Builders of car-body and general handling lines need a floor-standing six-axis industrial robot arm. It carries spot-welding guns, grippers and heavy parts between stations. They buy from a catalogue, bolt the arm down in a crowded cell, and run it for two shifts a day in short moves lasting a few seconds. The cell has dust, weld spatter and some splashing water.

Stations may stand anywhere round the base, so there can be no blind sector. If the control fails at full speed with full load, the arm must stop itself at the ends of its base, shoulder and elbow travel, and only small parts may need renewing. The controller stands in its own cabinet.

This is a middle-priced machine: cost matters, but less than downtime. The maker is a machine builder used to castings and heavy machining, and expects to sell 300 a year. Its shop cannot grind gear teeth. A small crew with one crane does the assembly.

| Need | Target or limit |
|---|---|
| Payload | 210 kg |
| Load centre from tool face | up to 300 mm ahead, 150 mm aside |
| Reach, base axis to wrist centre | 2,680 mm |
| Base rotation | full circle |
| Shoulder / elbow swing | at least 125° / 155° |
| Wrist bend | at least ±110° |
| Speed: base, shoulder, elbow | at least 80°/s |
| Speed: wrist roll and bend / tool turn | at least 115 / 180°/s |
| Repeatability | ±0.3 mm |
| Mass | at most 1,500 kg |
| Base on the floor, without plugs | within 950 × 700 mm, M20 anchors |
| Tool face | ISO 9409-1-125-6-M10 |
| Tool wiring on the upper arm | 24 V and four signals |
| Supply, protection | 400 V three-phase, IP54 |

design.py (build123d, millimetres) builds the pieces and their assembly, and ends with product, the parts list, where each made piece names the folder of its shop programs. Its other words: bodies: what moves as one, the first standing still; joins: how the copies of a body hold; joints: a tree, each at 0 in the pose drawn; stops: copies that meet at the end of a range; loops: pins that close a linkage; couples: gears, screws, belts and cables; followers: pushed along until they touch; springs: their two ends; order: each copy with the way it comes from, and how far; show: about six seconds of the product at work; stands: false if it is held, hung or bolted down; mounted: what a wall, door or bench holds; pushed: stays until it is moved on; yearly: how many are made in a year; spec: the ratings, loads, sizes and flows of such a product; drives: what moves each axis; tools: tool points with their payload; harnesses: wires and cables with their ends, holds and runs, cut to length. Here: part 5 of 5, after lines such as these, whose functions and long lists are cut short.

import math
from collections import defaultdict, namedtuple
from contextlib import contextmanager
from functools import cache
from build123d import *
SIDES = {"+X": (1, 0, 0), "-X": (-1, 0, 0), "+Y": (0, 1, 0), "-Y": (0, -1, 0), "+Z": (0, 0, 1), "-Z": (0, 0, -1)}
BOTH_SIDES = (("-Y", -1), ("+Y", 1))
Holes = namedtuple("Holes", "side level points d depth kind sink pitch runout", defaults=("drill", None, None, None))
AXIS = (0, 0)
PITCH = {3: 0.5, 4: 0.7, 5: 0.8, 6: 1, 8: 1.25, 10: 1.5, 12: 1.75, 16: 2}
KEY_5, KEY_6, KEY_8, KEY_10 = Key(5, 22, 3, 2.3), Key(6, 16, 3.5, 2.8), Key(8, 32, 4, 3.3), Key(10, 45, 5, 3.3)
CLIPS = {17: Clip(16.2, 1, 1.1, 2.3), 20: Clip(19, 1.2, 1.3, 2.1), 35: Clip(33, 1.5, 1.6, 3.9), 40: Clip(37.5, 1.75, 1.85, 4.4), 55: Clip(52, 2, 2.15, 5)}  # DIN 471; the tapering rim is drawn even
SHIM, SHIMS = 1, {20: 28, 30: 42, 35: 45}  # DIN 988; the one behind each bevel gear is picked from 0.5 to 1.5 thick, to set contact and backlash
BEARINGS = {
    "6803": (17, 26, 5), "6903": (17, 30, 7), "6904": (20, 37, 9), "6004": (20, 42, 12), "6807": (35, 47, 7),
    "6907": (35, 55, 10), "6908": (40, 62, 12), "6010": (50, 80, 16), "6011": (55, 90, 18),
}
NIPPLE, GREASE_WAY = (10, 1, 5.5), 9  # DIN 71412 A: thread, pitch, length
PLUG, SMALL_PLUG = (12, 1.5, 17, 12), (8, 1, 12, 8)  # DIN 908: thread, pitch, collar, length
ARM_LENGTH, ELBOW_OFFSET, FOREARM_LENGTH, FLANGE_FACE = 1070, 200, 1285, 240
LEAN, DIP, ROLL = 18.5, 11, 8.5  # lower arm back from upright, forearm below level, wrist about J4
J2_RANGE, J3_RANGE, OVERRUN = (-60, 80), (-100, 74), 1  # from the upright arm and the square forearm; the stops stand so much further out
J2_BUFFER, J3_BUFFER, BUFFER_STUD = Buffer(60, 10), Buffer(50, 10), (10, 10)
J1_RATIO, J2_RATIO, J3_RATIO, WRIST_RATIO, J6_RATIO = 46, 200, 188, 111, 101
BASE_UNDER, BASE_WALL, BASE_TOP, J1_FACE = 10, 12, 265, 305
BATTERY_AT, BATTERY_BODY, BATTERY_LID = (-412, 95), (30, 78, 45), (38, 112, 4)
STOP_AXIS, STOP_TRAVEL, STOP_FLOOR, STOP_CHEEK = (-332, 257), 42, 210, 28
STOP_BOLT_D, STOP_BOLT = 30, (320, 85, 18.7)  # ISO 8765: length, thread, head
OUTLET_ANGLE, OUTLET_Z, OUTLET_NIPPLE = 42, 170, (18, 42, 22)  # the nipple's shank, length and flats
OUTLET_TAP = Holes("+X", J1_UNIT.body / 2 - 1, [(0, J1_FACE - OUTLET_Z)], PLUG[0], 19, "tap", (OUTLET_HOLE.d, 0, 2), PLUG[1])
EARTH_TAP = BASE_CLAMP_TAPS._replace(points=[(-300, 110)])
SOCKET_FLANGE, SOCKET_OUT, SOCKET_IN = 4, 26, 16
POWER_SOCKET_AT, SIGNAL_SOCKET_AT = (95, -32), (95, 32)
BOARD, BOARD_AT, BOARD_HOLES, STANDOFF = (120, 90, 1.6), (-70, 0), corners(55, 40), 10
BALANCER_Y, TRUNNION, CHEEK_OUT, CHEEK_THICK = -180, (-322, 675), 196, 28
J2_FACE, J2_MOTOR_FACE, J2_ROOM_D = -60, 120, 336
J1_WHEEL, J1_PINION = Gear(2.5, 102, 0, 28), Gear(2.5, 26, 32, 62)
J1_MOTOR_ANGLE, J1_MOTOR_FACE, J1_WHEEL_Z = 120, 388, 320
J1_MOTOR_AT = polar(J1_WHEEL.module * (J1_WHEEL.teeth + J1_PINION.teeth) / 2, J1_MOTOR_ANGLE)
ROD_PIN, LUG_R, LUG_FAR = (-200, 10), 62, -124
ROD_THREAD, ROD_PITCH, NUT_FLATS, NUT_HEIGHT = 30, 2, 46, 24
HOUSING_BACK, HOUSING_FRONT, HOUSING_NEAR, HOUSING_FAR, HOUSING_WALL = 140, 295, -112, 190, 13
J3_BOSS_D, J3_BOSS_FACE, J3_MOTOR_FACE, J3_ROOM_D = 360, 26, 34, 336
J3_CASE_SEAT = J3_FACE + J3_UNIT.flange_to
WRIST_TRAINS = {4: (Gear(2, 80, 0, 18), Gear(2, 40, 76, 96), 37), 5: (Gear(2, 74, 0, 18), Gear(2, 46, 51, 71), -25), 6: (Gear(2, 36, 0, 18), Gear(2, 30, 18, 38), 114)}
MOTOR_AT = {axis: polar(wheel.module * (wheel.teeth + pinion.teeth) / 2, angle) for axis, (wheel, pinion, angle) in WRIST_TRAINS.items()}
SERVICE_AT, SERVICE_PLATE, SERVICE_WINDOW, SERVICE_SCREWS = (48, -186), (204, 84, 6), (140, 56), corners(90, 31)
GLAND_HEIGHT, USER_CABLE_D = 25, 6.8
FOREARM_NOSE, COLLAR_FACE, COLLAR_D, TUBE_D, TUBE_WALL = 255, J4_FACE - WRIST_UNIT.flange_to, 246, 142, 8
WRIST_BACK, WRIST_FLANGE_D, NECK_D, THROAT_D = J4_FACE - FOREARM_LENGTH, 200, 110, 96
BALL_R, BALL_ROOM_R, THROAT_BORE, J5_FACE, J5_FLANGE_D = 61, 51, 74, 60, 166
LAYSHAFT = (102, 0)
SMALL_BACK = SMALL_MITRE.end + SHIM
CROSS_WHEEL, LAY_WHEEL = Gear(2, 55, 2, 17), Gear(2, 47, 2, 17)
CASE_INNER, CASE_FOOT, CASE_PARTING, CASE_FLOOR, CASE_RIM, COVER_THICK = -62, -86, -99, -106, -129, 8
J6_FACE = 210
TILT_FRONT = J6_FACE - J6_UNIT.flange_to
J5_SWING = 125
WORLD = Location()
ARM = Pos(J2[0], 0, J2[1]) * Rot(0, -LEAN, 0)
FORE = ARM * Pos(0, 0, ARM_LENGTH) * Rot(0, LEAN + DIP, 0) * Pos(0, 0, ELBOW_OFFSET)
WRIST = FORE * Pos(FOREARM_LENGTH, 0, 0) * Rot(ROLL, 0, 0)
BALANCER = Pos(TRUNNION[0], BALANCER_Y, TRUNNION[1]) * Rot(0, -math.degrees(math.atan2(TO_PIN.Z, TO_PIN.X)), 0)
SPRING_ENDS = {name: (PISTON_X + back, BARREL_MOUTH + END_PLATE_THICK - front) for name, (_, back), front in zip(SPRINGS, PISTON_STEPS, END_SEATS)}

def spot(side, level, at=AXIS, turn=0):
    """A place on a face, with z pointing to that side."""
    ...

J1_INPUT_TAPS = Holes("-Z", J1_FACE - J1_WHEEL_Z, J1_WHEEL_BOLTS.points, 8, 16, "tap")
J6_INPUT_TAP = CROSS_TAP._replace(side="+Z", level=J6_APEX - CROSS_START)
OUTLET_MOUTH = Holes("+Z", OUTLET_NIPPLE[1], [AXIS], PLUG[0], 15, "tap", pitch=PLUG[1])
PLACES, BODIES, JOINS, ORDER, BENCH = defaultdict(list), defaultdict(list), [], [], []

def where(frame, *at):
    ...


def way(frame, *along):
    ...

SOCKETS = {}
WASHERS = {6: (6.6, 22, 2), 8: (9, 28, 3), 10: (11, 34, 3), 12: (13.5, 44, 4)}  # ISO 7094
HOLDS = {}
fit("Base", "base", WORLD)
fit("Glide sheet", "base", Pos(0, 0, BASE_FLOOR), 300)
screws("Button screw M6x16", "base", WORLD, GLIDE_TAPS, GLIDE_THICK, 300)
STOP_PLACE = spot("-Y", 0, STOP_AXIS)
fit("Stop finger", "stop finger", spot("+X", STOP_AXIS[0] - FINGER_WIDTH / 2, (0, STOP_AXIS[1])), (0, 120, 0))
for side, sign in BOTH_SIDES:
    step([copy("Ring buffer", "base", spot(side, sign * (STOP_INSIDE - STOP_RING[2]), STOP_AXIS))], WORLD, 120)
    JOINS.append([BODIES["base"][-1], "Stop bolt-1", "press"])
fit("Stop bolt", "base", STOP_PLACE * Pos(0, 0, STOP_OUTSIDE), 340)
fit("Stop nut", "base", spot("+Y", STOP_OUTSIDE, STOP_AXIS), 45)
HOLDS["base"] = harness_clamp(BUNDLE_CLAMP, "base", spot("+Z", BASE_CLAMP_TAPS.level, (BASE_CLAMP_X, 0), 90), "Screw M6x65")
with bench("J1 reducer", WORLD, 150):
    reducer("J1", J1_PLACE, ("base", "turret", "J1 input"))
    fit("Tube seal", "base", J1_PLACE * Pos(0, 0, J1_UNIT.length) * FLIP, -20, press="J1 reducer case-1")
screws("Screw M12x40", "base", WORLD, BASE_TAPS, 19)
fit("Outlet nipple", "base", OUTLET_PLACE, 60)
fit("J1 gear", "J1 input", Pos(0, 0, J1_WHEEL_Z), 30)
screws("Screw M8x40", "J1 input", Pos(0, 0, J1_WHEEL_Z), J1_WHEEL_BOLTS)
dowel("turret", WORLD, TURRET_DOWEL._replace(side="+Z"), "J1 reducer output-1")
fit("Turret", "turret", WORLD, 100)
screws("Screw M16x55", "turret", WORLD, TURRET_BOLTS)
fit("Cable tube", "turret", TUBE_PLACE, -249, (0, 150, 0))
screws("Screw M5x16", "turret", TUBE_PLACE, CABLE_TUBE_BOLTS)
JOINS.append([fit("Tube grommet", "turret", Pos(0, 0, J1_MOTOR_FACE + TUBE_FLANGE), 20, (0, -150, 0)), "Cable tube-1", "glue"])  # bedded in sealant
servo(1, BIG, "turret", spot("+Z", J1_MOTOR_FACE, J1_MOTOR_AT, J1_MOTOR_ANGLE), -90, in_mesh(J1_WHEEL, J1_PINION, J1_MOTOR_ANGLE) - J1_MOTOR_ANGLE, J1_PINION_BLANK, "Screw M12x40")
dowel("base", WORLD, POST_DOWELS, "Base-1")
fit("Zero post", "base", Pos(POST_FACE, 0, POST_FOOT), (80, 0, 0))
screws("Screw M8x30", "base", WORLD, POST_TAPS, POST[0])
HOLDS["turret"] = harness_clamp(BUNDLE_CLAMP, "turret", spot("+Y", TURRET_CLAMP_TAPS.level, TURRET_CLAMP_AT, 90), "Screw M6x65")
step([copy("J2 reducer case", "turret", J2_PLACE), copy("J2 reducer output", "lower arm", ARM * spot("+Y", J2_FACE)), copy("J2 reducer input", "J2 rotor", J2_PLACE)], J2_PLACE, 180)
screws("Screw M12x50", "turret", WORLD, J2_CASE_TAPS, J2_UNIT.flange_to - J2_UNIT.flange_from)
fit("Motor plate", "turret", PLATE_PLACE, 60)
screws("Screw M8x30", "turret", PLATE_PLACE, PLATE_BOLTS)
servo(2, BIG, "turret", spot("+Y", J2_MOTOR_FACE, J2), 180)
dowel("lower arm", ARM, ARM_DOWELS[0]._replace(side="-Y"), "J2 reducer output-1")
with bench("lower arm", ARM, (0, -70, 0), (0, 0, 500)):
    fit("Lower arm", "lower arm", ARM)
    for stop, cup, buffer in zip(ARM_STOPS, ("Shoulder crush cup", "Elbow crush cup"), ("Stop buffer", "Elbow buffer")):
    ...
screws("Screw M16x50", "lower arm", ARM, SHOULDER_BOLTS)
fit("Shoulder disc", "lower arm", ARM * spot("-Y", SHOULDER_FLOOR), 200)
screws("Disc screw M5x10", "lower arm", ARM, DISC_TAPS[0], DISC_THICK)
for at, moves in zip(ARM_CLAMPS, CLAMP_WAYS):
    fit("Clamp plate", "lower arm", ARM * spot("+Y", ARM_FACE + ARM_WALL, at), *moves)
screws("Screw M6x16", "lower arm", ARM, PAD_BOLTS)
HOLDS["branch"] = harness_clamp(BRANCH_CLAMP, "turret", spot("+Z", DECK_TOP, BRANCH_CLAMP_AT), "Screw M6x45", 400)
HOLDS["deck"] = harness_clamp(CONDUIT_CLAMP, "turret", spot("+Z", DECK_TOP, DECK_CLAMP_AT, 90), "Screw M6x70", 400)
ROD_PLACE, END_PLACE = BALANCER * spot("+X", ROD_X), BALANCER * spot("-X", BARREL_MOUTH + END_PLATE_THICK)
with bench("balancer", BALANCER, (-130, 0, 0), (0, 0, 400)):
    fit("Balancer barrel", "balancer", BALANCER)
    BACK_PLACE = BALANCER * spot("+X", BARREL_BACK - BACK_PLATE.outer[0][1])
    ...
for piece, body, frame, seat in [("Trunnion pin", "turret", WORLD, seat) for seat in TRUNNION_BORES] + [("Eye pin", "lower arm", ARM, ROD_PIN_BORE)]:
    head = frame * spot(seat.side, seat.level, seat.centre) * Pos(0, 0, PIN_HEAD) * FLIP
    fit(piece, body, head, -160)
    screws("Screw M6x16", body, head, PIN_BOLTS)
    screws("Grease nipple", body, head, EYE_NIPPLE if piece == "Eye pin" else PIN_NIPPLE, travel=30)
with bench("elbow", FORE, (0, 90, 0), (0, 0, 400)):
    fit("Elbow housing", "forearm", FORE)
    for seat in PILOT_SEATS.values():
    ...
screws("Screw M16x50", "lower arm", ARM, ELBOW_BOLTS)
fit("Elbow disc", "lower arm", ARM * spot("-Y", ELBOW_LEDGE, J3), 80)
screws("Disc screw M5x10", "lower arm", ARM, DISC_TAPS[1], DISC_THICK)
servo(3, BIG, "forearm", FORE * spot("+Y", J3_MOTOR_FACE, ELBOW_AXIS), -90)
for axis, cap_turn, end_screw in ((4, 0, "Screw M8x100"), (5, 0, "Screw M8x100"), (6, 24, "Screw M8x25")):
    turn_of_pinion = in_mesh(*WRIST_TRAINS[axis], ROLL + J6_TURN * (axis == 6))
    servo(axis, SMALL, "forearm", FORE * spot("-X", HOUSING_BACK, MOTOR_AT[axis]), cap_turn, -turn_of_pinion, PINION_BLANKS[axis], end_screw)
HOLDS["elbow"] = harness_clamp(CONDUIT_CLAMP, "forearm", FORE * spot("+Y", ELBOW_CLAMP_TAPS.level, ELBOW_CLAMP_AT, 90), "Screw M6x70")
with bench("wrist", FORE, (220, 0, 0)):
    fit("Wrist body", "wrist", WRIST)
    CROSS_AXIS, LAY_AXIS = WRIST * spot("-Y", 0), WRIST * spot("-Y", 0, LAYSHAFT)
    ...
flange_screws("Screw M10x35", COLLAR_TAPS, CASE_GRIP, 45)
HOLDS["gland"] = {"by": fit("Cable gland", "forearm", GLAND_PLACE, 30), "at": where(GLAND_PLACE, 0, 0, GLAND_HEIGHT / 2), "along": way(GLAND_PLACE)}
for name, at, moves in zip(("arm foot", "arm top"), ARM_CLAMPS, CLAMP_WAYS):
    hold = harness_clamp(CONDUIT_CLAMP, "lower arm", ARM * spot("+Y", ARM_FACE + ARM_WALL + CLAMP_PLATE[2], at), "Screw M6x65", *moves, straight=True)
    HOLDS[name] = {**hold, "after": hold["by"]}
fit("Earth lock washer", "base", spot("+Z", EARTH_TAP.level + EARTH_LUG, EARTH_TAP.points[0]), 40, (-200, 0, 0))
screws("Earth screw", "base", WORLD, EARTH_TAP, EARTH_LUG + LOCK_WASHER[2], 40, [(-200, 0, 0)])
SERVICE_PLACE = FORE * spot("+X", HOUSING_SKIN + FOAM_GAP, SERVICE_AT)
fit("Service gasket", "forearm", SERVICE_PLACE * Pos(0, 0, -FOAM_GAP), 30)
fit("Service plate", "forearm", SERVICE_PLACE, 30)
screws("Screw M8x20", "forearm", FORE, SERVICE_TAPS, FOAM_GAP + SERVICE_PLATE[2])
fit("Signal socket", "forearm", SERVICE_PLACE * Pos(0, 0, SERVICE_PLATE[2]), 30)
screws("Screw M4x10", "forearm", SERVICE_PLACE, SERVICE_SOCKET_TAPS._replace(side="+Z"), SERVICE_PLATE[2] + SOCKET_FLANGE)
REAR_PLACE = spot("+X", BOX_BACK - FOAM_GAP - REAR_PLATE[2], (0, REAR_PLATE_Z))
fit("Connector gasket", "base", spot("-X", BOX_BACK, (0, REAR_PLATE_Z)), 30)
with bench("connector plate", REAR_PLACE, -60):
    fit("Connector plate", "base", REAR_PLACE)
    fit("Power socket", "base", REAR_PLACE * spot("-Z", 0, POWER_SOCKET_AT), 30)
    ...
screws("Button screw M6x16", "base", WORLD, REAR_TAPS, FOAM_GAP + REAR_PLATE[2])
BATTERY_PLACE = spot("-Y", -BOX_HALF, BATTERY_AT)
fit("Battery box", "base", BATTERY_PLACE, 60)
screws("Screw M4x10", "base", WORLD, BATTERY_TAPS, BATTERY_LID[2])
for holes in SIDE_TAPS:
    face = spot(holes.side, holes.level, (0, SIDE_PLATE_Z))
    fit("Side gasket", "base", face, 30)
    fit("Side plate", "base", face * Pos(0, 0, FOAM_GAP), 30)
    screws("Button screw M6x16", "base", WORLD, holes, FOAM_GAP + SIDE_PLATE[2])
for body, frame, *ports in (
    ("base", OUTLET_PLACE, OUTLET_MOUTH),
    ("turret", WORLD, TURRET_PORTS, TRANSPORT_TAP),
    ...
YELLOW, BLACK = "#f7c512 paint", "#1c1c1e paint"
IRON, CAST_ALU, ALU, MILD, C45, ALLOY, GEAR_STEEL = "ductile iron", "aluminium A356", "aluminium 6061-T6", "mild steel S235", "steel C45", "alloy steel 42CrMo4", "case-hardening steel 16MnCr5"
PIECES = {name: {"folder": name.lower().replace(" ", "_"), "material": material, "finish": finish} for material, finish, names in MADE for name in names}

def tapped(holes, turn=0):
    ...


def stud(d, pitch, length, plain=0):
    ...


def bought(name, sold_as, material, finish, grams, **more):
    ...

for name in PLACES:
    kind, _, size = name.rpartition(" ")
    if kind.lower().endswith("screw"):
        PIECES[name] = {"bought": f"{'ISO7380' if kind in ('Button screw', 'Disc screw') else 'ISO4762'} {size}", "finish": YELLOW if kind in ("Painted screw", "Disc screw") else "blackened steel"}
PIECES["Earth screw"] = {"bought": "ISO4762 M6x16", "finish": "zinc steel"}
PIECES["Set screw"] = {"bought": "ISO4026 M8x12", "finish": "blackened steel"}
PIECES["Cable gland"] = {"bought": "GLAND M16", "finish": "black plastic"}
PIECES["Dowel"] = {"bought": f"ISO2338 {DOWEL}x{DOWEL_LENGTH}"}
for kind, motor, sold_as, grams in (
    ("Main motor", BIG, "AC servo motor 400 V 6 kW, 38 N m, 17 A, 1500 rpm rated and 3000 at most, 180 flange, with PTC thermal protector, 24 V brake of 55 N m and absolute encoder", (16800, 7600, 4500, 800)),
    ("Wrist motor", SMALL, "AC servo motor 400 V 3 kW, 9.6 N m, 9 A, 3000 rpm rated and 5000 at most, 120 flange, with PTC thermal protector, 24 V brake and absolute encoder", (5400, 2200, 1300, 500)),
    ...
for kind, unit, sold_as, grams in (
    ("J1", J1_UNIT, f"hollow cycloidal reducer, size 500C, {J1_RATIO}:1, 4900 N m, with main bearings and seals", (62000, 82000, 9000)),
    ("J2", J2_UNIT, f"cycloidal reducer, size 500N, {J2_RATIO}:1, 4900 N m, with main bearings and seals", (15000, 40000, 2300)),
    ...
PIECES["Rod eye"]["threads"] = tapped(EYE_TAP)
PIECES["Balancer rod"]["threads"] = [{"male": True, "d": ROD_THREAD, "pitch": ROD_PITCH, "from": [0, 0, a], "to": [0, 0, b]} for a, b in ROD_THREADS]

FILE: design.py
PIECES["J1 reducer case"]["threads"] = tapped(OUTLET_TAP, -OUTLET_ANGLE)
PIECES["J1 reducer input"]["threads"] = tapped(J1_INPUT_TAPS)
PIECES["J6 reducer input"]["threads"] = tapped(J6_INPUT_TAP)
for size, grams in zip(BEARINGS, (8, 17, 37, 69, 27, 75, 112, 260, 380)):
    for part, share in (("inner", 0.35), ("outer", 0.65)):
        bought(f"Bearing {size} {part} ring", "deep-groove ball bearing {}-2RS C3, {} x {} x {}".format(size, *BEARINGS[size]), "bearing steel", "ground steel", round(share * grams, 1))
for d, grams in zip(CLIPS, (0.8, 1.3, 4, 6, 11)):
    bought(f"Circlip {d}", f"shaft circlip DIN 471 {d} x {CLIPS[d].thick}", "spring steel", "blackened steel", grams, flexible=True)
for key, grams in ((KEY_5, 4.1), (KEY_6, 4.2)):
    bought(f"Key {key.width}x{key.length}", f"parallel key DIN6885 A {key.width} x {key.width} x {key.length}, steel C45", C45, "bright steel", grams)
for d, grams in zip(WASHERS, (5.4, 13, 19, 43)):
    bought(f"Washer M{d}", f"extra large washer ISO 7094 M{d}", "steel", "zinc steel", grams)
for d, grams in zip(SHIMS, (2.4, 5.3, 4.9)):
    bought(f"Shim {d}", f"shim ring DIN 988 {d} x {SHIMS[d]} x {SHIM}", "steel", "bright steel", grams)
bought("Earth lock washer", "spring lock washer M6, DIN 127 B, 6.1 x 11.8 x 1.6", "spring steel", "zinc steel", 0.8)
bought("Trunnion bearing", "spherical roller bearing 22205 E, 25 x 52 x 18", "bearing steel", "ground steel", 180)
bought("Trunnion seal", "lip seal G 40 x 52 x 5, nbr", "rubber NBR", "black rubber", 6)
bought("Needle bearing", "drawn cup needle bearing HK4020, 40 x 47 x 20", "bearing steel", "ground steel", 62)
bought("Pinion bearing", "drawn cup needle bearing HK3512, 35 x 42 x 12", "bearing steel", "ground steel", 27)
bought("Pivot seal", "lip seal for needle bearings, G 40 x 47 x 4, nbr", "rubber NBR", "black rubber", 4)
bought("J4 seal", "radial lip seal TC 60 x 80 x 8, fkm", "rubber FKM", "black rubber", 35)
bought("Tube grommet", "conical cable grommet 88 to 50, 66 high, epdm", "rubber EPDM", "black rubber", 50)
bought("Grease nipple", "grease nipple DIN 71412 A M10x1", "steel", "zinc steel", 6, threads=stud(*NIPPLE))
bought("Stop bolt", "hexagon bolt ISO 8765 M30x2 x 320, class 10.9", "steel", "blackened steel", 2020, threads=stud(STOP_BOLT_D, ROD_PITCH, STOP_BOLT[0], STOP_BOLT[0] - STOP_BOLT[1]))
bought("Ring buffer", "hollow polyurethane rubber buffer 80 x 29 x 50, 92 Shore A", "rubber", "black rubber", 260)

bought("Outlet nipple", "extension nipple M12x1.5, male-female, 42 long, bore 7", "steel", "blackened steel", 80, threads=stud(PLUG[0], PLUG[1], PLUG[3]) + tapped(OUTLET_MOUTH))
bought("Tube seal", "radial lip seal TC 90 x 110 x 12, nbr", "rubber NBR", "black rubber", 70)
bought("Wrist seal", "radial lip seal TC 50 x 65 x 8, nbr", "rubber NBR", "black rubber", 20)
bought("Rod wiper", "rod wiper 50 x 58 x 5, nbr", "rubber NBR", "black rubber", 6)
bought("Guide ring", "piston guide band ISO 10766, PTFE with bronze, 9.5 x 2.5, scarf cut for a 266 bore", "PTFE", "brown plastic", 60, flexible=True)
bought("Rod nut", "all-metal lock nut M30x2, class 10", "steel", "zinc steel", 215, threads=tapped(Holes("-Z", 0, [AXIS], ROD_THREAD, NUT_HEIGHT, pitch=ROD_PITCH)))
PIECES["Stop nut"] = {**PIECES["Rod nut"], "finish": "blackened steel"}
bought("Grease plug", "screw plug DIN908 M12x1.5, steel, hexagon socket 6", "steel", "blackened steel", 14, threads=stud(PLUG[0], PLUG[1], PLUG[3]))
bought("Small grease plug", "screw plug DIN908 M8x1, steel, hexagon socket 4", "steel", "blackened steel", 5, threads=stud(SMALL_PLUG[0], SMALL_PLUG[1], SMALL_PLUG[3]))
for name, size, grams in (("Stop buffer", J2_BUFFER, 80), ("Elbow buffer", J3_BUFFER, 55)):
    bought(name, f"polyurethane rubber stop buffer {size.d} x {size.height}, 92 Shore A, stud M{BUFFER_STUD[0]} x {BUFFER_STUD[1]}", "rubber", "black rubber", grams, threads=stud(BUFFER_STUD[0], PITCH[BUFFER_STUD[0]], BUFFER_STUD[1]))
bought("Standoff", "hexagon standoff M3 x 10, male-female, brass", "brass", "brass", 2, threads=stud(3, PITCH[3], 6) + tapped(Holes("+Z", STANDOFF, [AXIS], 3, STANDOFF - 2)))
bought("Conduit clamp half", "hose clamp body DIN 3015-1, group 6, 54 mm, PP", "PP", "black plastic", 32)
bought("Bundle clamp half", "hose clamp body DIN 3015-1, group 5, 38 mm, PP", "PP", "black plastic", 25)
bought("Branch clamp half", "hose clamp body DIN 3015-1, group 4, 30 mm, PP", "PP", "black plastic", 15)
bought("Power socket", "heavy-duty panel socket, size 24 B, 690 V 40 A: five modules of four 40 A crimp contacts to 6 mm2 for the phases, one of twelve for the brakes, PE and screen clamp frame, with gasket", "aluminium", "dark grey paint", 380)
bought("Signal socket", "heavy-duty panel socket, size 10 B, 42 crimp contacts, PE and screen clamp frame, 250 V 10 A, with gasket", "aluminium", BLACK, 160)
bought("Battery box", "panel battery box with one 3.6 V lithium C cell, fuse, gasket and leads", "ABS", "black plastic", 90)


def hinge(name, on, moves, frame, at, axis, **more):
    return {"name": name, "type": "hinge", "on": on, "moves": moves, "at": where(frame, *at), "axis": way(frame, *SIDES["+" + axis]), **more}


def mesh(follows, drive, ratio, *between, **more):
    return {"follows": follows, "drive": drive, "ratio": ratio, "between": list(between), **more}


def drive(axis, rated, peak, speed, **more):
    return {"joint": f"J{axis}", "by": SOCKETS[axis][0][:2], "rated": rated, "peak": peak, "speed": speed, "brake": True, **more}


# ---- wiring. Drives, contactors and the stop circuit stand in the controller's cabinet, which feeds, through the two sockets of the base:
#   400 V three-phase from six servo drives, 17 A (38 at peak) to J1 - J3 and 9 A (23) to J4 - J6: one motor cable each, from 40 A contacts of the power socket;
#   24 V from six brake outputs, 1.2 A and 0.8 A: the brake pair in each motor cable;
#   5 V, 0.6 A and six RS-485 pairs: signal socket, encoder board, one encoder cable to each motor, whose encoder also reports its thermal protector;
#   24 V, 1 A and six signals for the tool: signal socket to the user's socket on the elbow.
# 3.6 V from the battery box backs the encoders through the board. The castings are earthed at the screw in the base.
def encoder_nets(axis):
    return ["+5V", "GND", f"D{axis}P", f"D{axis}N", "VBAT", "GND", "SCREEN"]


def wire_end(on, by, mouth, **more):
    return {"on": on, "by": by, "at": where(mouth), "out": way(mouth), "row": way(mouth, 1, 0, 0), **more}


def crimped(on, back, columns, rows, **more):
    """The contacts in the back of a panel socket."""
    pins = [where(back, 7 * (k % columns - (columns - 1) / 2), 5 * (k // columns - (rows - 1) / 2), 0) for k in range(columns * rows)]
    return wire_end(on, "ferrule", back, pins={str(k): at for k, at in enumerate(pins, 1)}, **more)


def breakout(frame, at, along):
    return {"at": where(frame, *at), "along": way(frame, *along)}


def run(start, length, frame, points, end, **more):
    return {"via": [start, length, *[where(frame, *p) for p in points], end], **more}


def cable(kind, d, start, end, nets, colours, amps, first_pin=1):
    return {"kind": kind, "d": d, "from": start, "to": end, "cores": [[net, str(first_pin + k), str(k + 1), *core] for k, (net, *core) in enumerate(zip(nets, colours, amps))]}


COLOURS = ["brown", "white", "green", "yellow", "grey", "pink", "blue", "red", "black", "violet", "orange", "grey-pink", "red-blue", "white-green", "brown-green"]
ENDS = {
    "power": crimped("Power socket-1", REAR_PLACE * Pos(*POWER_SOCKET_AT, SOCKET_IN), 11, 4, amps=40),
    "signal": crimped("Signal socket-2", REAR_PLACE * Pos(*SIGNAL_SOCKET_AT, SOCKET_IN), 6, 4),
    "user": crimped("Signal socket-1", SERVICE_PLACE * spot("-Z", SERVICE_PLATE[2] - SOCKET_IN), 6, 4),
    "link": {"board": "Encoder board-1", "ref": "J7"},
    "earth": {"on": "Earth screw-1", "by": "ring M6", "at": [*EARTH_TAP.points[0], EARTH_TAP.level], "out": [-1, 0, 0], "row": [0, 0, 1]},
}
CABLES = [
    cable("14x0.25 screened twisted-pair cable", 7.6, "signal", "link", ["VIN", "GND", *[f"D{axis}{pole}" for axis in SOCKETS for pole in "PN"], "SCREEN"], COLOURS, [0.6] * 2 + [0.05] * 12 + [0]),
    cable("8x0.25 screened robot cable", USER_CABLE_D, "signal", "user", ["TOOL 24V", "TOOL 0V", *[f"IO{k}" for k in range(1, 7)], "SCREEN"], COLOURS, [1] * 2 + [0.1] * 6 + [0], 16),
]
for axis, (parts, (power, signal)) in SOCKETS.items():
    area, d, amps, brake, plug = (4, 11.9, 17, 1.2, "M23 8") if axis < 4 else (2.5, 10.1, 9, 0.8, "M17 7")
    ENDS[f"motor {axis}"] = wire_end(parts[3], plug, power, keyed="by its branch's length", fitted_in_place=True)
    ENDS[f"encoder {axis}"] = wire_end(parts[3], "M12 8", signal, keyed="by its branch's length", fitted_in_place=True)
    ENDS[f"board {axis}"] = {"board": "Encoder board-1", "ref": f"J{axis}", "keyed": "by a numbered sleeve"}
    cores = ["brown", "black", "grey", "green-yellow", "red 0.5 mm2", "white 0.5 mm2", "green 1.5 mm2"]
    nets = [f"U{axis}", f"V{axis}", f"W{axis}", "PE", f"BRAKE{axis}+", f"BRAKE{axis}-", "SCREEN"]
    CABLES.append(cable(f"4x{area} + 2x0.5 screened robot cable", d, "power", f"motor {axis}", nets, cores, [amps] * 3 + [0, brake, brake, 0], 7 * axis - 6))
    CABLES.append(cable("6x0.25 screened twisted-pair robot cable", 6, f"board {axis}", f"encoder {axis}", encoder_nets(axis), COLOURS, [0.1] * 2 + [0.05] * 4 + [0]))
HOLDS.update({
    "tail": breakout(WORLD, (-225, 0, 63), (1, 0, 0)),
    "window": breakout(WORLD, (-130, 45, 745), (-1, 0, 0)),
    "J1 and J2": breakout(WORLD, (-110, 215, 735), (1, 0, 0)),
    "J3 to J6": breakout(FORE, (150, 243, 25), (-1, 0, 0)),
})
CONDUIT = {"cover": "conduit 41"}
HARNESS = {
    "name": "Arm harness",
    "after": "Cable gland-1",
    "ends": ENDS,
    "holds": HOLDS,
    "cables": CABLES,
    "wires": [["PE", "power.43", "earth.1", "4 mm2 green-yellow"]],
    "runs": [
        run("power", 245, WORLD, [], "tail", cover="ties"),
        run("signal", 265, WORLD, [], "tail"),
        *[run(f"board {axis}", length, WORLD, [], "tail") for axis, length in zip(SOCKETS, (260, 255, 250, 230, 225, 220))],
        run("signal", 265, WORLD, [(-345, 30, 165)], "link"),
        run("power", 190, WORLD, [], "earth"),
        run("tail", 55, WORLD, [], "base"),
        # Across J1 the cables lie loose and greased. Of their free length, 560 mm stand along the axis and 140 more arch over to the clamp: 180 degrees
        # are 320 a metre on the upright stretch alone, and 260 with the arch. They are torsion cables, good for 360; the curl on the floor eases them further.
        run("base", 1530, WORLD, [(-90, -50, 55), (-50, -155, 48), (70, -175, 48), (175, -72, 48), (170, 62, 52), (85, 80, 70), (15, 20, 120), (0, 0, 220), (0, 0, 380), (0, 3, 480), (6, 30, 600), (-2, 45, 690), (-42, 45, 738)], "turret"),
        run("turret", 35, WORLD, [], "window", cover="shrink"),
        run("window", 290, WORLD, [(-195, 75, 745), (-215, 135, 742), (-180, 200, 738)], "J1 and J2", cover="ties"),
        run("J1 and J2", 630, WORLD, [(20, 230, 770), (140, 265, 780), (200, 290, 720), (150, 268, 655)], "motor 1"),
        run("J1 and J2", 330, WORLD, [(0, 205, 750), (75, 220, 735), (70, 222, 685)], "encoder 1"),
        run("J1 and J2", 386, WORLD, [(-20, 260, 715), (70, 350, 680)], "motor 2"),
        run("J1 and J2", 431, WORLD, [(-25, 275, 730), (80, 390, 690)], "encoder 2"),
        run("window", 545, WORLD, [(-200, 45, 718), (-228, 45, 640), (-215, 42, 560), (-205, 0, 485), (-220, -70, 435)], "branch", cover="braid"),
        run("branch", 212, WORLD, [(-210, -265, 416)], "deck", cover="braid"),
        run("deck", 935, WORLD, [(6, -310, 465), (81, -314, 540), (157, -315, 568), (239, -315, 597), (312, -310, 651), (334, -285, 731), (319, -250, 828), (280, -220, 945)], "arm foot", **CONDUIT),
        run("arm foot", 476, ARM, [], "arm top", **CONDUIT),
        run("arm top", 1360, FORE, [(85, -240, -305), (59, -305, -214), (79, -320, -117), (141, -305, -32), (235, -250, 35), (327, -170, 77), (410, -60, 113), (451, 70, 113), (440, 170, 78), (350, 236, 36)], "elbow", **CONDUIT),
        run("elbow", 65, FORE, [], "J3 to J6"),
        run("J3 to J6", 220, FORE, [(30, 265, 5)], "motor 3"),
        run("J3 to J6", 240, FORE, [(25, 290, -10)], "encoder 3"),
        run("J3 to J6", 230, FORE, [(50, 268, 55), (-10, 250, 70)], "motor 4"),
        run("J3 to J6", 280, FORE, [(40, 275, 70), (-38, 248, 78)], "encoder 4"),
        run("J3 to J6", 285, FORE, [(55, 300, 15), (-18, 285, -25)], "motor 5"),
        run("J3 to J6", 320, FORE, [(30, 300, 30), (-45, 270, -25)], "encoder 5"),
        run("J3 to J6", 310, FORE, [(30, 228, 15), (-20, 160, 10), (-24, 105, 10)], "motor 6"),
        run("J3 to J6", 355, FORE, [(10, 235, 25), (-48, 165, 10), (-50, 105, 10)], "encoder 6"),
        run("J3 to J6", 375, FORE, [(85, 240, -30), (110, 265, -130), (185, 262, -182)], "gland"),
        run("gland", 230, FORE, [(195, 110, -190)], "user"),
    ],
}
BATTERY_LEAD = {
    "name": "Battery lead",
    "after": "Battery box-1",
    "ends": {"cells": wire_end("Battery box-1", "lead", BATTERY_PLACE * spot("-Z", -BATTERY_BODY[2]), pitch=4), "backup": {"board": "Encoder board-1", "ref": "J8"}},
    "wires": [["CELL", "cells.1", "backup.1", "AWG24 red", 0.01], ["GND", "cells.2", "backup.2", "AWG24 black", 0.01]],
    "runs": [run("cells", 100, WORLD, [(-405, -135, 120)], "backup")],
}

product = {
    "name": "Six-axis industrial robot, 210 kg",
    "yearly": 300,
    "pieces": PIECES,
    "bodies": dict(BODIES),
    "joins": JOINS,
    "joints": [
        hinge("J1", "base", "turret", WORLD, (0, 0, BASE_TOP), "Z", range=[-180, 180]),
        hinge("J2", "turret", "lower arm", ARM, (0, 0, 0), "Y", range=[LEAN + end for end in J2_RANGE]),
        hinge("J3", "lower arm", "forearm", ARM, (0, J3_CASE_SEAT, ARM_LENGTH), "Y", range=[end - LEAN - DIP for end in J3_RANGE]),
        hinge("J4", "forearm", "wrist", FORE, (COLLAR_FACE, 0, 0), "X", range=[-360 - ROLL, 360 - ROLL]),
        hinge("J5", "wrist", "tilt", WRIST, (0, 0, 0), "Y", range=[-J5_SWING, J5_SWING]),
        hinge("J6", "tilt", "flange", WRIST, (J6_FACE, 0, 0), "X", range=[-360, 360]),
        {"name": "J1 stop", "type": "slide", "on": "base", "moves": "stop finger", "at": where(STOP_PLACE), "axis": [0, 1, 0], "range": [-STOP_TRAVEL, STOP_TRAVEL]},
        hinge("balancer", "turret", "balancer", BALANCER, (0, 0, 0), "Y"),
        {"name": "rod", "type": "slide", "on": "balancer", "moves": "rod", "at": where(END_PLACE), "axis": way(BALANCER, 1, 0, 0), "range": [-12, 196]},
        hinge("J1 input", "turret", "J1 input", WORLD, (0, 0, BASE_TOP), "Z"),
        hinge("J1 rotor", "turret", "J1 rotor", WORLD, (*J1_MOTOR_AT, J1_MOTOR_FACE), "Z"),
        hinge("J2 rotor", "turret", "J2 rotor", ARM, (0, J2_MOTOR_FACE, 0), "Y"),
        hinge("J3 rotor", "forearm", "J3 rotor", ARM, (0, J3_MOTOR_FACE, ARM_LENGTH), "Y"),
        *[hinge(f"J{axis} rotor", "forearm", f"J{axis} rotor", FORE, (HOUSING_BACK, *at), "X") for axis, at in MOTOR_AT.items()],
        hinge("J4 shaft", "forearm", "J4 shaft", FORE, (FOREARM_NOSE, 0, 0), "X"),
        hinge("J5 shaft", "wrist", "J5 shaft", WRIST, (WRIST_BACK, 0, 0), "X"),
        hinge("J6 shaft", "wrist", "J6 shaft", WRIST, (-SMALL_BACK, 0, 0), "X"),
        hinge("J5 input", "tilt", "J5 input", WRIST, (0, J5_FACE, 0), "Y"),
        hinge("cross shaft", "wrist", "cross shaft", WRIST, (0, CASE_INNER, 0), "Y"),
        hinge("layshaft", "tilt", "layshaft", WRIST, (LAYSHAFT[0], CASE_INNER, 0), "Y"),
        hinge("J6 input", "tilt", "J6 input", WRIST, (TILT_FRONT, 0, 0), "X"),
    ],
    "stops": [{"joint": "J1 stop", "at": way * STOP_TRAVEL, "between": ["Stop finger-1", f"Ring buffer-{k}"]} for k, (_, way) in enumerate(BOTH_SIDES, 1)],
    "followers": [{"joint": "J1 stop", "between": ["Stop finger-1", "Turret-1"], "pushed": True}],
    "loops": [{"between": ["rod", "lower arm"], "at": where(ARM, ROD_PIN[0], BALANCER_Y, ROD_PIN[1]), "axis": [0, 1, 0]}],
    # The controller also turns the J5 and J6 motors along with J4, and the J6 motor along with J5; each train is listed with the other two axes at rest
    "couples": [
        mesh("J1 input", "J1", J1_RATIO, "J1 reducer input-1", "J1 reducer output-1", unit=True),
        mesh("J1 rotor", "J1 input", -J1_WHEEL.teeth / J1_PINION.teeth, "J1 pinion-1", "J1 gear-1"),
        mesh("J2 rotor", "J2", J2_RATIO, "J2 reducer input-1", "J2 reducer output-1", unit=True),
        mesh("J3 rotor", "J3", -J3_RATIO, "J3 reducer input-1", "J3 reducer output-1", unit=True),
        mesh("J4 shaft", "J4", WRIST_RATIO, "Wrist reducer input-2", "Wrist reducer output-2", unit=True),
        mesh("J5 input", "J5", -WRIST_RATIO, "Wrist reducer input-1", "Wrist reducer output-1", unit=True),
        mesh("J5 shaft", "J5 input", 1 - 1 / WRIST_RATIO, "J5 bevel pinion-1", "Large bevel gear-1"),  # one to one, less the tilt housing's own turn
        mesh("J6 input", "J6", J6_RATIO, "J6 reducer input-1", "J6 reducer output-1", unit=True),
        mesh("layshaft", "J6 input", 1, "Small bevel gear-3", "Small bevel gear-4"),
        mesh("cross shaft", "layshaft", -LAY_WHEEL.teeth / CROSS_WHEEL.teeth, "Cross gear-1", "Lay gear-1"),
        mesh("J6 shaft", "cross shaft", -1, "Small bevel gear-1", "Small bevel gear-2"),
        *[mesh(f"J{axis} rotor", f"J{axis} shaft", -wheel.teeth / pinion.teeth, f"J{axis} pinion-1", f"J{axis} gear-1") for axis, (wheel, pinion, _) in WRIST_TRAINS.items()],
    ],
    "springs": [{"copy": f"{name}-1", "from": ["rod", where(BALANCER, back, 0, 0)], "to": ["balancer", where(BALANCER, front, 0, 0)]} for name, (back, front) in SPRING_ENDS.items()],
    # Rated: the motor's torque times the gearing at 80%, or the reducer's life rating if that is less. Peak: what the reducer bears in starting and stopping.
    # The J6 motor turns with J4 as well as with J5
    "drives": [drive(1, 4900, 12250, 95), drive(2, 4900, 12250, 90), drive(3, 4900, 12250, 95), drive(4, 1400, 3500, 130), drive(5, 1350, 3500, 130, **{"with": "J4"}), drive(6, 784, 1960, 200, **{"with": "J5"})],
    "tools": [{"on": "Tool flange-1", "at": where(WRIST, FLANGE_FACE, 0, 0), "payload_kg": 210}],
    "order": ORDER,
    "harnesses": [HARNESS, BATTERY_LEAD],
    "show": [
        {"move": {"J1": -45, "J2": 55, "J3": -15, "J5": 39}, "seconds": 1.3},
        {"move": {"J2": 5, "J3": -35, "J5": 100, "J6": 90}, "seconds": 1.0},
        {"move": {"J1": 50, "J4": 90, "J5": -45, "J6": -90}, "seconds": 1.5},
        {"move": {"J2": 60, "J3": -50, "J4": 0, "J5": 69, "J6": 0}, "seconds": 1.2},
        {"move": {"J1": 0, "J2": 0, "J3": 0, "J5": 0}, "seconds": 1.2},
    ],
    "stands": False,
    "mounted": ["Base-1"],
    "spec": {"grams": 1270000, "volts": 400, "ip": 54, "mates": [["Tool flange-1", "PCD 125"]]},
}
